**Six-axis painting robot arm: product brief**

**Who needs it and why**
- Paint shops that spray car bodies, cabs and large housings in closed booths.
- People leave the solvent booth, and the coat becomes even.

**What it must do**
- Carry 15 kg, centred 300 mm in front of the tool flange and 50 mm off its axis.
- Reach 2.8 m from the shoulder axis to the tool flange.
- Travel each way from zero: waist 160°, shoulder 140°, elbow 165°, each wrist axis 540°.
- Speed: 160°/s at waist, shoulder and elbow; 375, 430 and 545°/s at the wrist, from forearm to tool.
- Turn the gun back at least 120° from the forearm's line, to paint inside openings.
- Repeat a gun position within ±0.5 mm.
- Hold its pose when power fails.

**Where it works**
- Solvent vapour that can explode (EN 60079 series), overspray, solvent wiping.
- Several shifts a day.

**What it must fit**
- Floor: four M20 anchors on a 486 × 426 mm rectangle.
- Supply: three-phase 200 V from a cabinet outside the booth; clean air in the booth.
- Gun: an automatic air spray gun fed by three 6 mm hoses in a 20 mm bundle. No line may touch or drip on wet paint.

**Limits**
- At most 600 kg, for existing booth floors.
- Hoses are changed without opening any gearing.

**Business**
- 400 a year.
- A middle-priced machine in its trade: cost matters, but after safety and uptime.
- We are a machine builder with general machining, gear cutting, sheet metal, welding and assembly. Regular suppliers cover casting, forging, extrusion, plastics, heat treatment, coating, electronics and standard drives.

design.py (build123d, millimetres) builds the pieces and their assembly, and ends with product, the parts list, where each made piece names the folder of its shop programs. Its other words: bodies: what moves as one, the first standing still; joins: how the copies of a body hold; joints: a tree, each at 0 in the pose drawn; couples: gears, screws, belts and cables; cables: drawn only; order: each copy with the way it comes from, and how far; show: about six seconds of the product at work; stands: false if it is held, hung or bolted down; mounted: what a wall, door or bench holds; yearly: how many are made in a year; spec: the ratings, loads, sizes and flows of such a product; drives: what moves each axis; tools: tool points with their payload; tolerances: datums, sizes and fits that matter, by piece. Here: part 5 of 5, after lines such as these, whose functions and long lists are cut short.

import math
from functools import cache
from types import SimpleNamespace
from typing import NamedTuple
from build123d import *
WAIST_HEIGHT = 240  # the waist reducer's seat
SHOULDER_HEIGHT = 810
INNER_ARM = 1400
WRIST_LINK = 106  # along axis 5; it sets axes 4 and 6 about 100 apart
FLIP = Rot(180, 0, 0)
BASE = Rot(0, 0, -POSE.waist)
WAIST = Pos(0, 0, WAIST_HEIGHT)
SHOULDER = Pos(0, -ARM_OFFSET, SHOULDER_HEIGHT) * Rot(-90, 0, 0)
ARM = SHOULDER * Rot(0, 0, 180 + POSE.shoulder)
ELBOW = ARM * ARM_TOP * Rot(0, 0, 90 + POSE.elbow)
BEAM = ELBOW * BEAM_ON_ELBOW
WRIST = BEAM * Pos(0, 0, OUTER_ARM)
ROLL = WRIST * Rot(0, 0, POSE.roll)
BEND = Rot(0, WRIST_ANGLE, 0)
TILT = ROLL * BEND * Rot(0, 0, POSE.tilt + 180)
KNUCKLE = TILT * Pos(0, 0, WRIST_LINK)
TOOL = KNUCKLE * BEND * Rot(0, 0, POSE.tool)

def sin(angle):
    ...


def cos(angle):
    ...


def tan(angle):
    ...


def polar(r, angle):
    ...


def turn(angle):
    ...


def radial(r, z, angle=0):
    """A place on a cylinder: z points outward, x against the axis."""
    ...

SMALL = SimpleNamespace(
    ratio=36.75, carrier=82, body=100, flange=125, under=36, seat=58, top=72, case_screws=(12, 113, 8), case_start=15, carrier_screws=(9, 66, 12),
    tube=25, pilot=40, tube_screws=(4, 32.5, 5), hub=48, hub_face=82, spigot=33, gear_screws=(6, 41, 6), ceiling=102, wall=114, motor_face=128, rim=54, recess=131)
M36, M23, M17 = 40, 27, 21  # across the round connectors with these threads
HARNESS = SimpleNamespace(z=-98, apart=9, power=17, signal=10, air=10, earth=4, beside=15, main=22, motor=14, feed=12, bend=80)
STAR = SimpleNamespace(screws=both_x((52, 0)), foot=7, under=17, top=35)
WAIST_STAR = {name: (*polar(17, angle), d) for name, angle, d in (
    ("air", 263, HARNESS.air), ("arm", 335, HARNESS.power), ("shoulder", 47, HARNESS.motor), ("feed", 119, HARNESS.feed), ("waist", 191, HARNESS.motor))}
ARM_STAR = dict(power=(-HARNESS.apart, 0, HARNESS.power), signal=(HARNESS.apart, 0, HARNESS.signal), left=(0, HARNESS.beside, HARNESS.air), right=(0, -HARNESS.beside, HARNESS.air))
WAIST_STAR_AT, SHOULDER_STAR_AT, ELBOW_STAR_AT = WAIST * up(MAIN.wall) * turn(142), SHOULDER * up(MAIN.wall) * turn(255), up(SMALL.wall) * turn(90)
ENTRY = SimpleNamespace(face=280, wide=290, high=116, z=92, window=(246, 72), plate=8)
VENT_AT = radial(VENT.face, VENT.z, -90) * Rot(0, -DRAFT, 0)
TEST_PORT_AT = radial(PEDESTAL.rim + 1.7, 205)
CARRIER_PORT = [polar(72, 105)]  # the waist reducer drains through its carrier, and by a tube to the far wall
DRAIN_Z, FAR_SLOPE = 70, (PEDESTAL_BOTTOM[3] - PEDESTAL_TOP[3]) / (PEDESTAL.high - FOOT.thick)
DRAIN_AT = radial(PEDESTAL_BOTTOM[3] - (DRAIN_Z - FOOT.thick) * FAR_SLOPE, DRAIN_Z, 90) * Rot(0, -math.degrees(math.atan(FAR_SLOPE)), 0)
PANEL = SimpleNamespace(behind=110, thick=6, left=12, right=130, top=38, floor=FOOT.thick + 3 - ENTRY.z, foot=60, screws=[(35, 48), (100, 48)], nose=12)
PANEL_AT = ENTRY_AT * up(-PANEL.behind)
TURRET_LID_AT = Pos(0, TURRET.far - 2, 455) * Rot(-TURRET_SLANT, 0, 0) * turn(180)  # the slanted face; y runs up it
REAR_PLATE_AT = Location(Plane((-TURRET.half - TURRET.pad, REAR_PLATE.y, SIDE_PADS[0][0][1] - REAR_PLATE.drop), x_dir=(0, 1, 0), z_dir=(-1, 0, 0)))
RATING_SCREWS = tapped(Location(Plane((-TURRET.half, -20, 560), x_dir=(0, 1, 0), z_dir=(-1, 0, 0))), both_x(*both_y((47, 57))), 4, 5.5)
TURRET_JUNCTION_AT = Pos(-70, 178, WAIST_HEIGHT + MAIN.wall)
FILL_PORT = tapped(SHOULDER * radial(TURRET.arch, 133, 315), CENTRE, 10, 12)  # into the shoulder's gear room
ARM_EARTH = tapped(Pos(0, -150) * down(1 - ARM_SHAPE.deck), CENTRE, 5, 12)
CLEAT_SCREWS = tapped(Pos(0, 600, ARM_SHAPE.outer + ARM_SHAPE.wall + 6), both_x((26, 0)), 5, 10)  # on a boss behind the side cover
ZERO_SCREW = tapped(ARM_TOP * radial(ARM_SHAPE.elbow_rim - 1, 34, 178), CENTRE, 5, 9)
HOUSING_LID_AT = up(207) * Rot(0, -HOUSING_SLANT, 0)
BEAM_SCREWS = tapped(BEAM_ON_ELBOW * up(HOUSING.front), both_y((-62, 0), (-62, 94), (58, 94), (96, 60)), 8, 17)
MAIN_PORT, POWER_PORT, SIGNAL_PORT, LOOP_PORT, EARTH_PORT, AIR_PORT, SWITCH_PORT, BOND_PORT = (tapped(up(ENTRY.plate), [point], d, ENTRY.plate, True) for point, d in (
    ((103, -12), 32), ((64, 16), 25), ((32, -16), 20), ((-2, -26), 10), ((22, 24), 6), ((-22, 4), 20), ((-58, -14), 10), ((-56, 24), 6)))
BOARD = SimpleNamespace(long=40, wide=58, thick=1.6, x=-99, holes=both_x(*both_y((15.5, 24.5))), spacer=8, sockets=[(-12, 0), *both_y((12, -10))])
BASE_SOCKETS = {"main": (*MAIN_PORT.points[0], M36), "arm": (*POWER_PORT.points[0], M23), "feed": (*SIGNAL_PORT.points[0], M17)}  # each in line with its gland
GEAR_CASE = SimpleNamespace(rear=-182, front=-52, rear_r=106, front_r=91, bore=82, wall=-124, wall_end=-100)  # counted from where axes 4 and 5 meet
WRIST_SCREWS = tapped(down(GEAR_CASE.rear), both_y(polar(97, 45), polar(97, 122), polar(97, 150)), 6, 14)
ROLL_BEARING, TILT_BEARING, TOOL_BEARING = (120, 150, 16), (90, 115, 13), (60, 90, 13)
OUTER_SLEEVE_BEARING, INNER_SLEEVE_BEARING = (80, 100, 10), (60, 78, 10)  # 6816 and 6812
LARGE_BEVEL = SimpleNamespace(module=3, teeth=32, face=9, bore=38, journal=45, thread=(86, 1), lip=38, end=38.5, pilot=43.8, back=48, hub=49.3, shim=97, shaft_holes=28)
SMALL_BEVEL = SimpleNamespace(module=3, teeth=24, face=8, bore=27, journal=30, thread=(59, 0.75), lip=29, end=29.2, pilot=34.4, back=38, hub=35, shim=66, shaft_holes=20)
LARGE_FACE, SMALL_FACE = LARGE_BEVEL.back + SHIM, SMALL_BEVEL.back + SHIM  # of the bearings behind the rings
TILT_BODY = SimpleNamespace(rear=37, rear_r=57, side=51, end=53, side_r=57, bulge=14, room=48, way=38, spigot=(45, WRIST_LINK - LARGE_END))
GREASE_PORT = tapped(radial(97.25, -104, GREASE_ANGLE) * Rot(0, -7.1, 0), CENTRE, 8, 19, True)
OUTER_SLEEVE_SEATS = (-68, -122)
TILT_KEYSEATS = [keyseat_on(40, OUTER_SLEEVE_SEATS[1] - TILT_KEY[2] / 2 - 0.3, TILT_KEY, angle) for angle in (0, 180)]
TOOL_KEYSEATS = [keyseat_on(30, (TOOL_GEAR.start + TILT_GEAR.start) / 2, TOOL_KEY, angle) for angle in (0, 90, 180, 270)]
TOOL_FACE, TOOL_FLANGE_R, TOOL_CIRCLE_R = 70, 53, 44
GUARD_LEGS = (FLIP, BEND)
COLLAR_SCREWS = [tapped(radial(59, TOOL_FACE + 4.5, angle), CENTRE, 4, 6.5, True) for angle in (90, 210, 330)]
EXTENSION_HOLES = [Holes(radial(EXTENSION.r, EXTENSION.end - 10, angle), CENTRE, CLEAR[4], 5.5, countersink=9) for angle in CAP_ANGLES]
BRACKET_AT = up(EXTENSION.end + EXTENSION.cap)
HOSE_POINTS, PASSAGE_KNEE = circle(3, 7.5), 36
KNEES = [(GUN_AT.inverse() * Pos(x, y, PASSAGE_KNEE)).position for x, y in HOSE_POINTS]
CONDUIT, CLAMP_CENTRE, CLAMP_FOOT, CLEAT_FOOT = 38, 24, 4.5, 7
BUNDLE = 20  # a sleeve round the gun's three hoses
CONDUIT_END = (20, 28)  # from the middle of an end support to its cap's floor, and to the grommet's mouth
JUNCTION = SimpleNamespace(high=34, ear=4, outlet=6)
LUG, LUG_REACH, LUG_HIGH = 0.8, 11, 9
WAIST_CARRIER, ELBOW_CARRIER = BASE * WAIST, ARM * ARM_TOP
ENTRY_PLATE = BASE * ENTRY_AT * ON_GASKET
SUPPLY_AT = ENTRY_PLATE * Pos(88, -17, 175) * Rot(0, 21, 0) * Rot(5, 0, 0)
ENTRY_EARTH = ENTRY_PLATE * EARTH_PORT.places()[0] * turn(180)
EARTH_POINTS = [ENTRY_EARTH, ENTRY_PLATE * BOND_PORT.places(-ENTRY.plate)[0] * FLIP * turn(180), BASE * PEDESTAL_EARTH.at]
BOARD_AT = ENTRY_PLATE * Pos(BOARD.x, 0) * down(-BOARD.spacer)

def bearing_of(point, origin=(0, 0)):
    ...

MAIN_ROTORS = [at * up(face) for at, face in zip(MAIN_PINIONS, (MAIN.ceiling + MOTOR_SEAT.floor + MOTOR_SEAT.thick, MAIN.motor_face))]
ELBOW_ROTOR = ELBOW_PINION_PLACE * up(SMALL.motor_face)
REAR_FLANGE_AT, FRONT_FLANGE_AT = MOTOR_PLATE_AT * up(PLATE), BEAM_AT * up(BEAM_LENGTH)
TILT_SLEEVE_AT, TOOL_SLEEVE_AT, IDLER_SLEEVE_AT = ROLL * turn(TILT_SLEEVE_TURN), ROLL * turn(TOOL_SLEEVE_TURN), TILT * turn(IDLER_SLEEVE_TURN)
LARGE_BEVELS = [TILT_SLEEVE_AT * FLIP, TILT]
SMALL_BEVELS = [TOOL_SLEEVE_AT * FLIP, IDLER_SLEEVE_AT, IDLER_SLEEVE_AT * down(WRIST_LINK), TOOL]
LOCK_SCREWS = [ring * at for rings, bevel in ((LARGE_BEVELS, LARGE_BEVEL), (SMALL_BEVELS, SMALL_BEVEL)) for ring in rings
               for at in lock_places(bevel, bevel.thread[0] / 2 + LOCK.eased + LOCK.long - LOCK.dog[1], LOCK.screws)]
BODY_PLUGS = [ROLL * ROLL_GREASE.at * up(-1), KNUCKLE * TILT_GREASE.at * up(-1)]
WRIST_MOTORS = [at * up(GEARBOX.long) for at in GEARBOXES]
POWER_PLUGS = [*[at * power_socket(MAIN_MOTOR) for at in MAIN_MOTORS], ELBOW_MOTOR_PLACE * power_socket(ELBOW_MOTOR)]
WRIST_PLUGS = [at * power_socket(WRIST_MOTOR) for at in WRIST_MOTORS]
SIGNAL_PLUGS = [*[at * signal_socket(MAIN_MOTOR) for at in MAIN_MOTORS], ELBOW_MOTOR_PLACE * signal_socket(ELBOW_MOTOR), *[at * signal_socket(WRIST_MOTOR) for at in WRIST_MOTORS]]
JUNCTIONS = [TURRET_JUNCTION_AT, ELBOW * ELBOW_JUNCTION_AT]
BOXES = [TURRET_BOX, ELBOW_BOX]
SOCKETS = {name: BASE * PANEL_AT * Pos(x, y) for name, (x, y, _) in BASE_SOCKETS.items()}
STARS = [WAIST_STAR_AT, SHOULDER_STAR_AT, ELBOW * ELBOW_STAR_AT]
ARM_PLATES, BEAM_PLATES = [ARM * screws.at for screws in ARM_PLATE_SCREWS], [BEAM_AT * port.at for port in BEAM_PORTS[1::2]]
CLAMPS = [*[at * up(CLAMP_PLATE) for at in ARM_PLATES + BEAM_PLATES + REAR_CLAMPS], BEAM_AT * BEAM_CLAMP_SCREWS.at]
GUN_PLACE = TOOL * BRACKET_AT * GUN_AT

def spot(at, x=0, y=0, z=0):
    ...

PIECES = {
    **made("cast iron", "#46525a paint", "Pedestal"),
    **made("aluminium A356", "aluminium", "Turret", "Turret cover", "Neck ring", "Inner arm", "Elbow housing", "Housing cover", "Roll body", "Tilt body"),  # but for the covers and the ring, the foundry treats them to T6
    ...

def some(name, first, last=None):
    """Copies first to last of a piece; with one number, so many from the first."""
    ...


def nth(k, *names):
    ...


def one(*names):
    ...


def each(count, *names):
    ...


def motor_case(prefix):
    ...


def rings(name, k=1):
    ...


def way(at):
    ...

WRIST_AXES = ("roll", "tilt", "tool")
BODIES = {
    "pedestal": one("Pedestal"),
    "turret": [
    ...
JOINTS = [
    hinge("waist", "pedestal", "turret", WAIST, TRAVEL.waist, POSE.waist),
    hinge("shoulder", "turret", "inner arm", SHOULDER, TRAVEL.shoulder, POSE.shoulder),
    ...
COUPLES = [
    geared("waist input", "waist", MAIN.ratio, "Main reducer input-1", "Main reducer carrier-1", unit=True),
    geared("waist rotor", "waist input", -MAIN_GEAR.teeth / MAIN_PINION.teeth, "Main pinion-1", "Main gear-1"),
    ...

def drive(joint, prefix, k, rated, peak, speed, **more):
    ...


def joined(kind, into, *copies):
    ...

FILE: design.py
JOINS = [
    *joined("weld", "Beam-1", "Rear flange-1", "Front flange-1"),
    *joined("weld", "Extension adapter-1", "Extension tube-1"),
    *joined("glue", "Pedestal-1", *some("Stop buffer", 2)),
    *joined("glue", "Inner arm-1", *some("Shoulder stop buffer", 2), *some("Elbow stop buffer", 2)),
    *joined("press", "Pedestal-1", "Main lip seal-1", "Carrier dowel-1"),
    *joined("press", "Turret-1", *some("Main tube seal", 2)),
    *joined("press", "Inner arm-1", "Main lip seal-2", "Elbow lip seal-1", "Zero plate pin-1", *some("Carrier dowel", 2, 3)),
    *joined("press", "Elbow housing-1", "Elbow tube seal-1", "Zero block pin-1", *some("Beam dowel", 2)),
    *[[f"{prefix} dog dowel-{k}", f"{prefix} reducer case-{k}", "press"] for prefix, k in (("Main", 1), ("Main", 2), ("Elbow", 1))],
    *joined("press", "Idler gear-1", *some("Idler bearing outer ring", 2)),
    *joined("press", "Idler axle-1", *some("Idler bearing inner ring", 2)),
    *joined("press", "Rear flange-1", *some("Shaft bearing outer ring", 3)),
    *joined("press", "Front flange-1", *some("Shaft bearing outer ring", 4, 6)),
    *[join for k, axis in enumerate(WRIST_AXES, 1) for join in (
        *joined("press", f"Drive stub-{k}", f"Drive tube-{k}", f"Shaft bearing inner ring-{k}"),
        *joined("press", f"{axis.title()} pinion-1", f"Drive tube-{k}", f"Shaft bearing inner ring-{k + 3}"),
        *joined("snap", f"Drive stub-{k}", f"Stub circlip-{k}"))],
    *joined("press", "Wrist gear case-1", *some("Wrist dowel", 2), *some("Nose bearing", 3)),
    *joined("press", "Front flange-1", "Sleeve seal-1"),
    *joined("press", "Front ring-1", "Roll seal-1"),
    *joined("press", "Tilt retainer-1", "Tilt seal-1"),
    *joined("press", "Tool retainer-1", "Tool seal-1"),
    *joined("press", "Roll hub-1", *some("Outer sleeve bearing outer ring", 2)),
    *joined("press", "Tilt sleeve-1", "Tilt gear-1", "Inner sleeve bearing outer ring-1", *some("Outer sleeve bearing inner ring", 2)),
    *joined("press", "Tilt gear-1", "Inner sleeve bearing outer ring-2"),
    *joined("press", "Tool sleeve-1", *some("Inner sleeve bearing inner ring", 2)),
    *joined("snap", "Tool sleeve-1", "Wrist liner-1"),
    *joined("snap", "Tool sleeve-1", "Sleeve circlip-1"),
    *joined("press", "Idler sleeve-1", *some("Inner sleeve bearing inner ring", 3, 4)),
    *joined("press", "Tilt body-1", *some("Inner sleeve bearing outer ring", 3, 4)),
    *joined("press", "Tool flange-1", "Tool dowel-1"),
]


# ---------------------------------------------------------------- Cables
def point(body, at, place=(0, 0, 0), heading=(0, 0, 1)):
    """A point of a cable on a body, and the way it runs there, both in the frame `at`."""
    along = (Vector(spot(at, *heading)) - Vector(spot(at))).normalized() if heading else None
    return [body, spot(at, *place), *([[round(v, 4) for v in along]] if heading else [])]


def on(body, at, *places, bend=0):
    return [(body, Vector(spot(at, *place)), bend) for place in places]


def laid(d, finish, *stretches):
    """A cable along straight runs. Its bends have just over three diameters, or the larger radius that a stretch names."""
    corners = [corner for stretch in stretches for corner in stretch]
    runs = [(b[1] - a[1]).normalized() for a, b in zip(corners, corners[1:])]
    through = [point(corners[0][0], Pos(), corners[0][1], runs[0])]
    for (body, corner, bend), into, out in zip(corners[1:], runs, runs[1:]):
        radius, half = max(3.2 * d, bend), into.get_angle(out) / 2
        reach, crown = radius * tan(half), radius / cos(half) - radius
        middle = [point(body, Pos(), corner + (out - into).normalized() * crown, into + out)] if half > 50 else []
        through += [point(body, Pos(), corner - into * reach, into), *middle, point(body, Pos(), corner + out * reach, out)] if reach > 0.5 else [point(body, Pos(), corner, out)]
    return {"d": d, "finish": finish, "through": through + [point(corners[-1][0], Pos(), corners[-1][1], runs[-1])]}


WORLD = Pos()
AIR_RUN, EARTH_RUN = HARNESS.z + HARNESS.beside, HARNESS.z - HARNESS.beside
BLACK, ORANGE, GREEN, EARTH, SAFE = "black rubber", "#d9701e rubber", "#2f8f4e rubber", "#7fb53a plastic", "#7db8e0 plastic"


def box_port(k, name, rise):
    """The last stretch of a lead, down into its outlet on a junction box."""
    x, y, _ = BOXES[k].outlets[name]
    return on(("turret", "outer arm")[k], JUNCTIONS[k], (x, y, rise), (x, y, JUNCTION.high + JUNCTION.outlet))


def box_plug(k, name, rise):
    """The last stretch of a trunk, down into its plug."""
    x, y, d = BOXES[k].sockets[name]
    return on(("turret", "outer arm")[k], JUNCTIONS[k], (x, y, rise), (x, y, JUNCTION.high + JUNCTION.outlet + 1.5 * d))


def lead(k, name, finish, rise, *stretches):
    return laid(BOXES[k].outlets[name][2], finish, *stretches, box_port(k, name, rise))


# The supply lines as they lie in their ties: (x, y, diameter)
SUPPLY = dict(main=(9, -4, HARNESS.main), arm=(-2, 12.2, HARNESS.power), feed=(-7.6, -8.2, HARNESS.feed), air=(-13.2, 4.4, HARNESS.air), earth=(9.8, 10.2, 6), loop=(-15.5, -5, 4))
TIES, TIE = (0, 205), 2.5


def cable_tie(z):
    through = []
    for angle in range(0, 361, 40):
        x, y, d = max(SUPPLY.values(), key=lambda line: line[0] * cos(angle) + line[1] * sin(angle) + line[2] / 2)
        through.append(point("pedestal", SUPPLY_AT * Pos(x, y, z) * turn(angle), ((d + TIE) / 2, 0, 0), (0, 1, 0)))
    return {"d": TIE, "finish": "white plastic", "through": through}


def from_booth(name, port):
    x, y, _ = SUPPLY[name]
    return on("pedestal", SUPPLY_AT, (x, y, 330), (x, y, -35)) + on("pedestal", ENTRY_PLATE, (*port.points[0], 62))


def cabinet_cable(name, port):
    """Through its gland to its plug. With the entry plate unscrewed and slid back, the plugs are reached through the window."""
    return laid(SUPPLY[name][2], BLACK, from_booth(name, port), on("pedestal", SOCKETS[name], (0, 0, PANEL.nose + 1.5 * BASE_SOCKETS[name][2])))


def from_socket(name, rise=0):
    back = -PANEL.thick - BASE_SOCKETS[name][2]
    return on("pedestal", SOCKETS[name], (0, rise, back), (0, rise, back - 20))


def through_star(k, name, rise):
    """Through a star, and on to so far above its feet."""
    x, y, _ = (ARM_STAR if k else WAIST_STAR)[name]
    return on(("turret", "turret", "outer arm")[k], STARS[k], (x, y, STAR.under), (x, y, rise))


LOOP = SimpleNamespace(side=-105, far=215, bearing=55, run=195)  # in the pedestal


def waist_loop(name, level, rise):
    """A slack loop round the pedestal, each line at its own level, and up the waist's tube."""
    x, y, _ = (BASE.inverse() * WAIST_STAR_AT * Pos(*WAIST_STAR[name][:2])).position
    a, b = polar(LOOP.run, LOOP.bearing)
    corners = [(40, LOOP.side), (LOOP.far, LOOP.side), (LOOP.far, 40), (x + a, y + b), (x, y)]
    return on("pedestal", BASE, *[(*corner, level) for corner in corners], bend=HARNESS.bend) + through_star(0, name, rise)


def along_arm(x, beside, z):
    """From the shoulder's tube through the arm's clamp to the elbow's tube, with a slack bow in the longer span."""
    clamp = CLEAT_SCREWS.at.position.Y
    corners = [(x, beside, 0), (x, beside, z), (x, clamp + 60, z), (x + 50, (clamp + INNER_ARM) / 2, z), (x, INNER_ARM - 130, z), (x, INNER_ARM - beside, z), (x, INNER_ARM - beside, 0)]
    return on("inner arm", ARM, *corners, bend=HARNESS.bend - beside)


def upper_trunk(name, finish, side):
    """From the turret's box to the elbow's."""
    aside, high = HARNESS.apart * side, 572 + 12 * side
    return laid(getattr(HARNESS, name), finish, box_plug(0, name, high - TURRET_JUNCTION_AT.position.Z)[::-1],
                on("turret", WORLD, (-113, -48 - aside, high), (130, -48 - aside, high), (130, 10 - aside, SHOULDER_HEIGHT + aside)), through_star(1, name, 95)[::-1],
                along_arm(aside, 0, HARNESS.z), through_star(2, name, 122 - 2 * aside), box_plug(1, name, 122 - 2 * aside))


# So that they pass each other, the wrist motors' leads each have a step aside and a height
POWER_WAYS, ENCODER_WAYS = [(12, 236), (4, 259), (36, 199)], [(18, 282), (38, 307), (4, 253)]


def wrist_lead(name, finish, socket, length, aside, top):
    x, y, z = (ELBOW.inverse() * socket).position
    return lead(1, name, finish, top - SMALL.wall, on("outer arm", ELBOW, (x - length, y, z), (17, y + aside, z), (17, y + aside, top)))


def clamped(body, k, sign):
    """The conduit, straight through a clamp."""
    return [point(body, CLAMPS[k], (0, sign * y, CLAMP_CENTRE), (0, sign, 0)) for y in (-15, 15)]


def ended(body, k, reach=CONDUIT_END[0], sign=-1):
    """Out of an end support, or with sign 1 into it."""
    return [point(body, CLAMPS[k], (0, y, CLAMP_CENTRE), (0, sign, 0)) for y in (-15, reach)[::sign]]


def free(body, *places):
    return [point(body, WORLD, place, None) for place in places]


def hose(finish, x, y, d=6, short=5):
    """From the conduit's end through the wrist's bore to its fitting under the gun's manifold."""
    inside = [v * 0.7 for v in (x, y)]
    return {"d": d, "finish": finish, "through": [
        point("outer arm", FRONT_FLANGE_AT, (inside[0] - 12, inside[1], 0), (0.3, 0, 1)), point("outer arm", WRIST, (inside[0] - 6, inside[1], -150)), point("roll body", ROLL, (*inside, -45)),
        point("tilt body", TILT, (*inside, WRIST_LINK / 2)), point("gun", TOOL, (*inside, 50)), point("gun", TOOL * BRACKET_AT, (*inside, -90)), point("gun", TOOL * BRACKET_AT, (x, y, -short))]}


# Supply, all from the controller's cabinet outside the booth:
#   200 V three-phase from six servo amplifiers: waist and shoulder 22 A (70 A peak), elbow 10 A (32 A), each wrist motor 4.5 A (16 A).
#     Main cable (6 mm2, 29 A with six cores loaded) > base main socket > one lead each to the waist and shoulder motors' plugs (4 mm2, 32 A).
#     Arm cable > base arm socket > lower trunk > turret box > upper trunk > elbow box > elbow motor (2.5 mm2, 14 A with twelve cores loaded) and wrist motors (0.75 mm2, 6 A).
#     Each lead has its earth core; the cabinet holds the breakers, and each amplifier limits its current.
#   24 V, 4 A, brake output: one pair to each brake, in its motor's power lead.
#   5 V, 1.5 A and a serial line for each of the six encoders: signal cable > base signal socket > signal trunks > the same boxes > signal leads.
#   8.2 V, 8 mA purge loops, the only circuits that are live before the purge ends, and intrinsically safe (EN 60079-11):
#     two-channel [Ex ia] isolating amplifier in the cabinet > its own light blue lead > interlock board > pressure switch and flow switch.
#     Loss of pressure, the amplifiers' motion monitor, the stop buttons and the door switches open the cabinet's contactors, which cuts the drives and sets the brakes.
#   Earth: cabinet > entry plate > strap > pedestal; earth cores > motors > turret and elbow housing; turret box > inner arm.
#   Purge air: regulator > tube along the harness > far end of the elbow housing > back through every room > flow switch > relief vent.
#   Paint, atomising air and trigger air: booth > slack loop on the floor > grommet of the turret's end support > conduit > PTFE sleeve through the wrist > manifold > gun.
# What crosses a joint is torsion cable for 180 degrees a metre, and unplugs at both ends. It lies free for 1 m at the waist (socket to star),
# 0.84 m at the shoulder and 1 m at the elbow (star to the arm's clamp)
# The paint conduit is gripped at both ends and guided by the three clamps between. Both conduits are corrugated, and drawn smooth
# Its arch at the elbow is 1.11 m from clamp to clamp, of which the stretched arm takes 1.04, and stands 200 out from the clamps
# The second conduit takes the lines of process equipment to the outer arm; it is 2.8 m long, and a loop behind the turret feeds the 2.7 m that the stretched arm takes
PAINT_WAY = [
    *free("turret", (-256, -70, 785), (-256, -135, 815), (-260, -198, 778), (-270, -245, 700), (-266, -290, 615), (-238, -340, 491), (-179, -390, 385)),
    *free("inner arm", (-80, -420, 342), (4, -435, 400), (40, -435, 517), (45, -428, 671), (36, -422, 868), (34, -418, 1040)),
    *clamped("inner arm", 0, -1), *free("inner arm", (112, -416, 1546)), *clamped("inner arm", 1, -1),
    *free("inner arm", (181, -443, 1933), (248, -525, 1985), (340, -597, 1958), (410, -611, 1882)),
    *free("outer arm", (439, -551, 1793), (425, -443, 1751), (424, -329, 1742), (451, -239, 1768), (536, -179, 1780)),
    *clamped("outer arm", 2, -1), *free("outer arm", (772, -166, 1572)), *clamped("outer arm", 3, -1)]
PAINT_SLEEVE = hose("white plastic", 0, 0, BUNDLE, 70)["through"]
CABLES = [
    {"d": CONDUIT, "finish": "black plastic", "through": [*ended("turret", 4), *PAINT_WAY, PAINT_SLEEVE[0]]},
    {"d": CONDUIT, "finish": "black plastic", "through": [
        *ended("turret", 5), *free("turret", (-275, 105, 510), (-335, 260, 330), (-335, 510, 245), (-235, 645, 335), (-110, 605, 520), (0, 490, 715), (127, 412, 878), (228, 370, 1039)),
        *free("inner arm", (364, 220, 1397)), *free("outer arm", (424, 58, 1690)), *ended("outer arm", 6, sign=1)]},
    {"d": BUNDLE, "finish": "black plastic", "through": [
        *free("pedestal", (-480, 650, 12), (-570, 920, 12), (-440, 1130, 12), (-230, 1030, 12), (-170, 740, 12)),
        *free("turret", (-200, 450, 60), (-275, 190, 235), (-262, 20, 410), (-256, -42, 570)), *ended("turret", 4, CONDUIT_END[1]), *PAINT_WAY, *PAINT_SLEEVE]},
    *[hose(finish, *place) for finish, place in zip(("white plastic", "#2f6fc0 plastic", "#c0281e plastic"), HOSE_POINTS)],
    cabinet_cable("main", MAIN_PORT), cabinet_cable("arm", POWER_PORT), cabinet_cable("feed", SIGNAL_PORT), *[cable_tie(z) for z in TIES],
    laid(HARNESS.motor, ORANGE, from_socket("main", 8), waist_loop("waist", 88, 305), on("turret", POWER_PLUGS[0], (0, 0, 98), (0, 0, 1.5 * M23))),
    laid(HARNESS.motor, ORANGE, from_socket("main", -8), waist_loop("shoulder", 72, 90), on("turret", WORLD, (-165, 90, 490), (-160, 215, 640)), on("turret", POWER_PLUGS[1], (0, 0, 100), (0, 0, 1.5 * M23))),
    laid(HARNESS.power, ORANGE, from_socket("arm"), waist_loop("arm", 108, 140), box_plug(0, "arm", 140)),
    laid(HARNESS.feed, GREEN, from_socket("feed"), on("pedestal", BASE, (-60, -55, 54)), waist_loop("feed", 54, 156), box_plug(0, "feed", 156)),
    upper_trunk("power", ORANGE, -1), upper_trunk("signal", GREEN, 1),
    laid(6, EARTH, from_booth("earth", EARTH_PORT)[:2], on("pedestal", ENTRY_PLATE, (76, 36, 105)), on("pedestal", ENTRY_EARTH, (LUG_REACH, 0, 50), (LUG_REACH, 0, LUG_HIGH))),
    laid(6, EARTH, on("pedestal", EARTH_POINTS[1], (LUG_REACH, 0, LUG_HIGH), (LUG_REACH, 0, 85)), on("pedestal", EARTH_POINTS[2], (LUG_REACH, 0, 50), (LUG_REACH, 0, LUG_HIGH))),
    laid(8, "white plastic", on("pedestal", WAIST_CARRIER, (*CARRIER_PORT[0], -6), (*CARRIER_PORT[0], DRAIN_Z - WAIST_HEIGHT)), on("pedestal", BASE * DRAIN_AT, (0, 0, -60), (0, 0, -24))),
    laid(HARNESS.air, GREEN, from_booth("air", AIR_PORT), on("pedestal", ENTRY_PLATE, (*AIR_PORT.points[0], 14))),
    laid(HARNESS.air, "#2f6fc0 plastic", on("pedestal", ENTRY_PLATE, (*AIR_PORT.points[0], -66), (*AIR_PORT.points[0], -120)), on("pedestal", BASE, (-100, -10, 128)), waist_loop("air", 128, 80),
         on("turret", WORLD, (100, -20, 480), (100, -20, SHOULDER_HEIGHT - 35), (60, -10, SHOULDER_HEIGHT - 5)), through_star(1, "left", 70)[::-1],
         along_arm(0, HARNESS.beside, AIR_RUN), through_star(2, "right", 212), on("outer arm", ELBOW, (190, 0, SMALL.wall + 212))),
    laid(HARNESS.earth, EARTH, box_port(0, "earth", 198)[::-1], on("turret", WORLD, (-60, -35, 598), (75, -35, 598), (75, 42, SHOULDER_HEIGHT + 30)), through_star(1, "right", 120)[::-1],
         on("inner arm", ARM, (0, -HARNESS.beside, 0), (0, -HARNESS.beside, EARTH_RUN), bend=HARNESS.bend + HARNESS.beside), on("inner arm", ARM, (0, 130, EARTH_RUN), (70, 130, EARTH_RUN)),
         on("inner arm", ARM * ARM_EARTH.at, (LUG_REACH, 0, 45), (LUG_REACH, 0, LUG_HIGH))),
    laid(4, SAFE, on("pedestal", ENTRY_PLATE, (*SWITCH_PORT.points[0], -40), (*SWITCH_PORT.points[0], -60)), on("pedestal", BOARD_AT, (*BOARD.sockets[1], 52), (*BOARD.sockets[1], 2))),
    laid(4, SAFE, on("pedestal", BASE * VENT_AT, (0, -13, -76), (0, -13, -96)), on("pedestal", BASE, (-13, -138, 36), (-120, 70, 36)), on("pedestal", BOARD_AT, (*BOARD.sockets[2], 115), (*BOARD.sockets[2], 2))),
    laid(4, SAFE, from_booth("loop", LOOP_PORT), on("pedestal", ENTRY_PLATE, (*LOOP_PORT.points[0], -90)), on("pedestal", BOARD_AT, (10, 26, 82), (*BOARD.sockets[0], 70), (*BOARD.sockets[0], 2))),
    lead(0, "waist_encoder", GREEN, 184, on("turret", SIGNAL_PLUGS[0], (0, 0, 14), (0, 0, 40)), on("turret", WORLD, (20, 160, 686))),
    lead(0, "shoulder_encoder", GREEN, 275, on("turret", SIGNAL_PLUGS[1], (0, 0, 14))),
    lead(1, "elbow", ORANGE, 215, on("outer arm", POWER_PLUGS[2], (0, 0, 1.5 * M23), (0, 0, 77))),
    lead(1, "elbow_encoder", GREEN, 163, on("outer arm", SIGNAL_PLUGS[2], (0, 0, 14), (0, 0, 32)), on("outer arm", ELBOW, (-55, 9, 332))),
    *[wrist_lead(axis, ORANGE, socket, 1.5 * M17, *lane) for axis, socket, lane in zip(WRIST_AXES, WRIST_PLUGS, POWER_WAYS)],
    *[wrist_lead(f"{axis}_encoder", GREEN, socket, 14, *lane) for axis, socket, lane in zip(WRIST_AXES, SIGNAL_PLUGS[3:], ENCODER_WAYS)],
]


# ---------------------------------------------------------------- Order of assembly
def put(copies, at, travel):
    """Pieces that come in against the z of a frame; a negative travel brings them from the other side."""
    return {"put": [copies] if isinstance(copies, str) else copies, "from": way(at if travel > 0 else at * FLIP), "travel": abs(travel)}


def stack(at, travel, *lots):
    return [put(lot, at, travel) for lot in lots]


def singly(copies, places, travel):
    return [put(copy, at, travel) for copy, at in zip(copies, places)]


def sideways(copies, at, travel, side, far=300):
    """Pieces that come in from the z of the frame `side`, and then against the z of their own."""
    return {"put": [copies] if isinstance(copies, str) else copies, "path": [[travel * v for v in way(at)], [far * v for v in way(side)]]}


def from_around(name, axis, places, travel):
    """Screws round an axis, with no room in line behind them."""
    return [sideways(f"{name}-{k}", at, travel, axis * radial(0, 0, bearing_of((axis.inverse() * at).position)), 200) for k, at in enumerate(places, 1)]


def group(name, *steps):
    return {"group": name, "steps": list(steps)}


def reducer_group(name, prefix, k, joint, n):
    return group(name, *stack(joint, 60, nth(k, *[f"{prefix} reducer {part}" for part in ("case", "carrier", "input")]), f"{prefix} O-ring-{k}", f"{prefix} gear-{k}", some("Gear screw", 6 * n - 5, 6 * n)),
                 *stack(joint, -170, f"{prefix} tube O-ring-{k}", f"{prefix} cable tube-{k}", some("Tube screw", 4 * n - 3, 4 * n)))


def motor_group(name, prefix, k, rotor, n):
    return group(name, put(nth(k, *motor_case(prefix), f"{prefix} motor rotor"), rotor, 50), put(f"{prefix} key-{k}", rotor * radial(0, 0), 100),
                 put(f"{prefix} pinion-{k}", rotor, -70), put(f"Pinion set screw-{n}", rotor * radial(0, 0, 180), 100))


def shaft_group(k, axis):
    return group(f"{axis} shaft", *stack(BEAM, -60, f"{axis.title()} pinion-1", rings("Shaft", k + 3), f"Drive tube-{k}", f"Drive stub-{k}"))


def locked(size, k):
    """A bevel ring with its shims and lock screws."""
    n = k + len(LARGE_BEVELS) * (size == "Small")
    shims = [f"{size} bevel shim-{k}"] + [f"Bearing shim-{k}"] * (size == "Large")
    return [*stack((LARGE_BEVELS + SMALL_BEVELS)[n - 1], -40, *shims, f"{size} bevel gear-{k}"), *singly(some("Bevel lock screw", 4 * n - 3, 4 * n), LOCK_SCREWS[4 * n - 4:], 50)]


def guard_group(k, at):
    return group(f"guard {k}", put(f"Hose guard-{k}", at, 30), *singly(some("Guard O-ring", 2 * k - 1, 2 * k), [at * leg for leg in GUARD_LEGS], 10))


def keyed(name, sleeve, keyseats):
    return [sideways(f"{name} key-{k}", sleeve * seat.at, 4, ROLL * FLIP, 40) for k, seat in enumerate(keyseats, 1)]


WRIST_STEPS = [
    guard_group(1, ROLL), guard_group(2, KNUCKLE),
    group("tool output", *stack(TOOL, 30, "Tool flange-1", "Tool dowel-1"), group("tool retainer", *stack(TOOL, -20, "Tool retainer-1", "Tool seal-1")), *stack(TOOL, -40, "@tool retainer", rings("Tool")), *locked("Small", 4)),
    group("bevel idler", put("Idler sleeve-1", TILT, 30), put(rings("Inner sleeve", 3), TILT, -30), put(rings("Inner sleeve", 4), TILT, 30), *locked("Small", 2), *locked("Small", 3)),
    group("tilt body", put("Tilt body-1", TILT, 30), group("tilt retainer", *stack(TILT, -20, "Tilt retainer-1", "Tilt seal-1")), put("@bevel idler", TILT, -120), sideways("@guard 2", TILT, 10, TOOL, 90),
          *stack(TILT, -60, "Tilt seal track-1", "@tilt retainer", rings("Tilt")), *locked("Large", 2), put("@guard 1", TILT, -30)),
    group("wrist head", *stack(TILT, 120, "Roll body-1", "@tilt body"), *stack(TOOL, 50, "@tool output", some("Tool retainer screw", 12)),
          put("Roll seal track-1", ROLL, -30), *singly(some("Body grease plug", 2), BODY_PLUGS, 20)),
    group("tool sleeve", *stack(ROLL, -170, "Tool sleeve-1", "Wrist liner-1"), put(rings("Inner sleeve", 1), ROLL, 40), *locked("Small", 1)),
    group("sleeves", *stack(ROLL, 170, "Tilt sleeve-1", "@tool sleeve"), *locked("Large", 1), *stack(ROLL, -140, rings("Outer sleeve", 1), "Roll hub-1", rings("Outer sleeve", 2)),
          *keyed("Tilt", TILT_SLEEVE_AT, TILT_KEYSEATS)),
    group("wrist", group("front ring", *stack(ROLL, -20, "Front ring-1", "Roll seal-1")), *stack(ROLL, -90, "Wrist gear case-1", some("Nose bearing", 3)), put("@sleeves", ROLL, 170),
          *stack(ROLL, 60, rings("Roll"), "@front ring", some("Front ring screw", 16), "@wrist head"), *stack(ROLL, -150, "Roll gear-1", some("Hub screw", 8), "Tilt gear-1", rings("Inner sleeve", 2)),
          *keyed("Tool", TOOL_SLEEVE_AT, TOOL_KEYSEATS),
          *stack(ROLL, -30, "Tool gear-1", "Sleeve circlip-1", some("Wrist dowel", 2), "Gear case O-ring-1"), put("Grease plug-1", WRIST * GREASE_PORT.at, 30)),
]
OUTER_ARM_STEPS = [
    *[shaft_group(k, axis) for k, axis in enumerate(WRIST_AXES, 1)],
    group("beam", *stack(BEAM, 30, "Rear flange-1", "Beam-1", "Front flange-1", "Sleeve seal-1"), *stack(BEAM, 940, *[f"@{axis} shaft" for axis in WRIST_AXES]),
          *stack(BEAM, -60, *[rings("Shaft", k) for k in (1, 2, 3)], some("Stub circlip", 3))),
    *[group(f"{axis} motor", put(nth(k, *motor_case("Wrist"), "Wrist motor rotor"), at, 30), put(f"Wrist motor key-{k}", at * radial(0, 0), 40)) for k, (axis, at) in enumerate(zip(WRIST_AXES, WRIST_MOTORS), 1)],
    group("wrist drives", *stack(BEAM, -50, "Motor plate-1", "Motor plate O-ring-1", *[nth(k, "Wrist gearbox case", "Wrist gearbox output", "Wrist gearbox input") for k in (1, 2, 3)]),
          put(some("Gearbox screw", 12), BEAM, 30), *stack(BEAM, -190, *[f"@{axis} motor" for axis in WRIST_AXES], some("Wrist motor screw", 12))),
    reducer_group("elbow reducer", "Elbow", 1, ELBOW, 3),
    motor_group("elbow motor", "Elbow", 1, ELBOW_ROTOR, 3),
    group("outer arm", *stack(ELBOW, -120, "Elbow housing-1", "Elbow tube seal-1", "@elbow reducer", some("Elbow case screw", 10), "Elbow dog dowel-1", "Elbow stop dog-1", some("Elbow dog screw", 2), "Zero block pin-1", "Zero block-1", "Zero block screw-1"),
          *stack(ELBOW, 240, some("Oil plug", 5, 6), "Elbow junction box-1", some("Junction screw", 3, 4), "Elbow motor O-ring-1", "@elbow motor", some("Elbow motor screw", 4)),
          *stack(BEAM, 260, some("Beam dowel", 2), "@wrist drives", "@beam"), *from_around("Beam screw", BEAM, [ELBOW * at for at in BEAM_SCREWS.places()], 60)),
]
TURRET_STEPS = [
    reducer_group("waist reducer", "Main", 1, WAIST, 1),
    reducer_group("shoulder reducer", "Main", 2, SHOULDER, 2),
    motor_group("waist motor", "Main", 1, MAIN_ROTORS[0], 1),
    motor_group("shoulder motor", "Main", 2, MAIN_ROTORS[1], 2),
    # The axle goes in while a sleeve backs the first bearing through the gear's open end; a flat punch then presses both rings of the other, with gear and axle on a stepped anvil
    group("idler", *stack(SHOULDER, 40, "Idler gear-1", rings("Idler", 2), "Idler axle-1"), put(rings("Idler", 1), SHOULDER, -30)),
    group("turret", *stack(WAIST, -130, "Turret-1", "Main tube seal-1", "@waist reducer", some("Main case screw", 14), "Main dog dowel-1", "Main stop dog-1", some("Main dog screw", 2), "Neck ring-1", some("Neck screw", 8)),
          *stack(SHOULDER, -130, "Main tube seal-2", "@idler", "Idler washer-1", "Idler screw-1", "@shoulder reducer", some("Main case screw", 15, 28), "Main dog dowel-2", "Main stop dog-2", some("Main dog screw", 3, 4)),
          put("Carrier plug-1", SHOULDER, -30), put("Oil plug-7", FILL_PORT.at, 30), put(some("Lifting eye", 2), WAIST, 60), *stack(RATING_SCREWS.at, 20, "Rating plate-1", some("Rating plate screw", 4))),
]
# Until it is anchored the pedestal stands on trestles, and the harness is pulled in before the covers go on
ORDER = [
    *stack(WAIST, 60, "Pedestal-1", "Carrier dowel-1", "Main lip seal-1", some("Stop buffer", 2)), put("Drain coupling-1", BASE * DRAIN_AT, 50),
    put("Relief vent-1", BASE * VENT_AT, 50), {"put": ["Flow switch-1"], "path": [[-90 * v for v in way(BASE * VENT_AT)], [0, 0, -160]]}, put("Test port-1", BASE * TEST_PORT_AT, 70),
    *TURRET_STEPS, put("@turret", WAIST, 100), *stack(WAIST, -280, some("Main carrier washer", 12), some("Main carrier screw", 12), "Drain nipple-1", *nth(3, "Earth lug", "Earth lock washer", "Earth screw")),
    group("base sockets", *stack(BASE * PANEL_AT, -30, "Socket bracket-1", one("Base main socket", "Base arm socket", "Base signal socket")),
          put(one("Main socket ring", "Arm socket ring", "Signal socket ring"), BASE * PANEL_AT, 20)),
    {"put": ["@base sockets"], "path": [spot(BASE, ENTRY.face - PANEL.behind, (PANEL.left + PANEL.right) / 2), [0, 0, -160]]}, put(some("Socket bracket screw", 2), WAIST, -30),
    *stack(WAIST, -30, "Bottom gasket-1", some("Cover spacer", 8), "Bottom plate-1", some("Bottom screw", 8)), *stack(WAIST, 40, some("Anchor washer", 4), some("Anchor bolt", 4)),
    *[{"put": copies, "path": [[0, 0, 120], [0, 330, 0]]} for copies in (some("Oil plug", 2), ["Waist cable star-1"], ["Junction box-1"])],
    put(some("Oil plug", 3, 4), SHOULDER, 400), *stack(WAIST, 700, some("Junction screw", 2), some("Star screw", 2)),
    *stack(WAIST, 700, "Motor seat O-ring-1", "Waist motor seat-1", some("Motor seat screw", 4), "Main motor O-ring-1", "@waist motor", some("Main motor screw", 4)),
    *stack(SHOULDER, 400, "Cable star-1", some("Star screw", 3, 4), "Main motor O-ring-2", "@shoulder motor", some("Main motor screw", 5, 8)),
    group("inner arm", *stack(ARM, 70, "Inner arm-1", some("Carrier dowel", 2, 3), "Main lip seal-2", "Elbow lip seal-1", some("Shoulder stop buffer", 2), some("Elbow stop buffer", 2)),
          *stack(ARM * ZERO_SCREW.at, 30, "Zero plate pin-1", "Zero plate-1", "Zero plate screw-1")),
    *stack(ARM, -180, "@inner arm", some("Main carrier washer", 13, 24), some("Main carrier screw", 13, 24)),
    *OUTER_ARM_STEPS, put("@outer arm", ELBOW, 100), *stack(ARM, -180, some("Elbow carrier washer", 9), some("Elbow carrier screw", 9), *one("Arm earth lug", "Arm earth lock washer", "Arm earth screw")),
    *WRIST_STEPS, put("@wrist", BEAM, 80), *from_around("Wrist screw", BEAM, [WRIST * at for at in WRIST_SCREWS.places()], 40),

    sideways("Power plug-1", POWER_PLUGS[0], 100, TURRET_LID_AT), *singly(some("Power plug", 2, 3), POWER_PLUGS[1:], 15),
    sideways(some("Small power plug", 3), WRIST_PLUGS[0], 70, ELBOW), *singly(some("Signal plug", 3), SIGNAL_PLUGS, 15), sideways(some("Signal plug", 4, 6), SIGNAL_PLUGS[3], 8, ELBOW),
    *[sideways(nth(k, "Trunk power plug", "Trunk signal plug"), WAIST, 80, SHOULDER) for k in (1, 3)], *stack(ELBOW, 250, nth(2, "Trunk power plug", "Trunk signal plug"), "Cable star-2", some("Star screw", 5, 6)),
    put(["Main power plug-1", *nth(4, "Trunk power plug", "Trunk signal plug")], ENTRY_PLATE, 130),
    group("entry plate", *stack(ENTRY_PLATE, 30, "Entry plate-1", one("Main power gland", "Power gland", "Signal gland", "Loop gland"), *one("Earth lug", "Earth lock washer", "Earth screw")),
          *stack(ENTRY_PLATE, -90, some("Board spacer", 4), "Interlock board-1", some("Board screw", 4), *nth(2, "Earth lug", "Earth lock washer", "Earth screw"), one("Purge regulator", "Pressure switch"))),
    *stack(ENTRY_PLATE, 100, "Entry gasket-1", some("Cover spacer", 9, 16), "@entry plate", some("Entry screw", 8)),
    *stack(TURRET_LID_AT, 200, "Turret gasket-1", some("Cover spacer", 17, 33), "Turret cover-1", some("Turret cover screw", 17)),
    *stack(ELBOW * HOUSING_LID_AT, 200, "Housing gasket-1", some("Cover spacer", 61, 72), "Housing cover-1", some("Housing cover screw", 12)),
    *stack(ARM, 140, "Cable clamp-1", some("Cable clamp screw", 2)),
    *[sideways(copies, ARM, 25, ARM * radial(0, 0), 400) for copies in ("Side gasket-1", some("Cover spacer", 51, 60), "Side cover-1", some("Arm cover screw", 18, 23), some("Side strap", 2), some("Strap screw", 4))],
    *stack(ARM, -40, one("Shoulder gasket", "Elbow gasket"), some("Cover spacer", 34, 50), one("Shoulder cover", "Elbow cover"), some("Arm cover screw", 17), some("Arm clamp plate", 2), some("Arm plate screw", 4)),
    *stack(BEAM_PLATES[0], 40, some("Beam clamp plate", 2), each(4, "Beam plate screw", "Blanking screw")), *stack(REAR_PLATE_AT, 40, "Turret clamp plate-1", some("Turret plate screw", 2)),
    *[step for k, (copy, at) in enumerate(zip([*some("Conduit clamp", 3), "Conduit grip-1", *some("Conduit end support", 3)], CLAMPS), 1) for step in stack(at, 40, copy, some("Clamp screw", 2 * k - 1, 2 * k))],
    group("extension", *stack(TOOL, 30, "Extension adapter-1", "Extension tube-1")),
    *stack(TOOL, 280, "@extension", some("Tool screw", 6), "Tool collar-1"), *singly(some("Collar set screw", 3), [TOOL * hole.at for hole in COLLAR_SCREWS], 10),
    group("gun", *stack(TOOL, -50, "Gun bracket-1", some("Hose fitting", 3), "End cap-1", some("Bracket screw", 2)), *stack(GUN_PLACE, 60, some("Gun O-ring", 3), "Spray gun-1", some("Gun screw", 4))),
    put("@gun", TOOL, 40), *singly(some("End cap screw", 3), [TOOL * hole.at for hole in EXTENSION_HOLES], 30),
]


FACE_BAND = 0.05  # plus or minus, between faces that are finished in one set-up


def held_to(*fits, faces=()):
    """Round faces, each as (ISO band, a place on it), and plane faces, each as a place on it."""
    return {"features": [{"at": spot(at), "size": size} for size, at in fits] + [{"at": spot(at), "place": FACE_BAND} for at in faces]}


TOLERANCES = {
    "Wrist gear case": held_to(("H7", radial(ROLL_BEARING[1] / 2, GEAR_CASE.front - 10))),
    "Roll body": held_to(("H7", BEND * radial(TILT_BEARING[1] / 2, LARGE_FACE + 5))),
    "Tilt body": held_to(("js6", radial(LARGE_BEVEL.journal, -TILT_BODY.rear - 12)), ("H7", BEND * radial(TOOL_BEARING[1] / 2, SMALL_FACE + 5)),
                         faces=[BEND * radial(TOOL_BEARING[1] / 2 - 2, SMALL_FACE), BEND * radial(TOOL_BEARING[1] / 2 + 2, TILT_BODY.end)]),  # these two set the retainer's nip
    "Tilt sleeve": held_to(("js6", radial(OUTER_SLEEVE_BEARING[0] / 2, OUTER_SLEEVE_SEATS[0]))),
    "Tool sleeve": held_to(("js6", radial(SMALL_BEVEL.journal, -SMALL_FACE - 5))),
    "Idler sleeve": held_to(("js6", radial(SMALL_BEVEL.journal, SMALL_FACE + 5))),
    "Tool flange": held_to(("js6", radial(SMALL_BEVEL.journal, SMALL_FACE + 5))),
}

product = {
    "name": "Six-axis painting robot arm",
    "yearly": 400,
    "pieces": PIECES,
    "bodies": BODIES,
    "joints": JOINTS,
    "couples": COUPLES,
    "joins": JOINS,
    "tolerances": TOLERANCES,
    "drives": [
        drive("waist", "Main", 1, 3100, 7000, 160),
        drive("shoulder", "Main", 2, 3100, 7000, 160),
        drive("elbow", "Elbow", 1, 980, 2400, 160),
        drive("roll", "Wrist", 1, 110, 260, 375),
        drive("tilt", "Wrist", 2, 90, 220, 430, **{"with": "roll"}),
        drive("tool", "Wrist", 3, 40, 100, 545, **{"with": "tilt"}),  # and with roll
    ],
    "tools": [{"on": "Gun bracket-1", "at": spot(TOOL, 50, 0, TOOL_FACE + 300), "payload_kg": 15}],  # rated 300 from the flange and 50 off its axis
    "cables": CABLES,
    "order": ORDER,
    "show": [
        {"move": {"waist": -80, "shoulder": 6, "elbow": -40, "roll": -48, "tilt": 48, "tool": -7}, "seconds": 1.2},
        {"move": {"waist": 82}, "seconds": 1.8},
        {"move": {"shoulder": 18, "elbow": -22, "roll": 24, "tilt": 12, "tool": 40}, "seconds": 0.8},
        {"move": {"waist": -60}, "seconds": 1.6},
        {"move": {"waist": 0, "shoulder": 0, "elbow": 0, "roll": 0, "tilt": 0, "tool": 0}, "seconds": 1},
    ],
    "stands": False,
    "mounted": ["Pedestal-1", *some("Anchor bolt", 4)],  # the anchors go on 170 into the floor
    "spec": {"grams": 533000, "volts": 200, "watts": 8000,
             "flows": [{"of": medium, "bar": 6, "in": spot(TOOL * BRACKET_AT, x, y, -15), "out": spot(GUN_PLACE, knee.X, knee.Y, 5), "bore": 2}
                       for medium, (x, y), knee in zip(("paint", "air", "air"), HOSE_POINTS, KNEES)]},
}
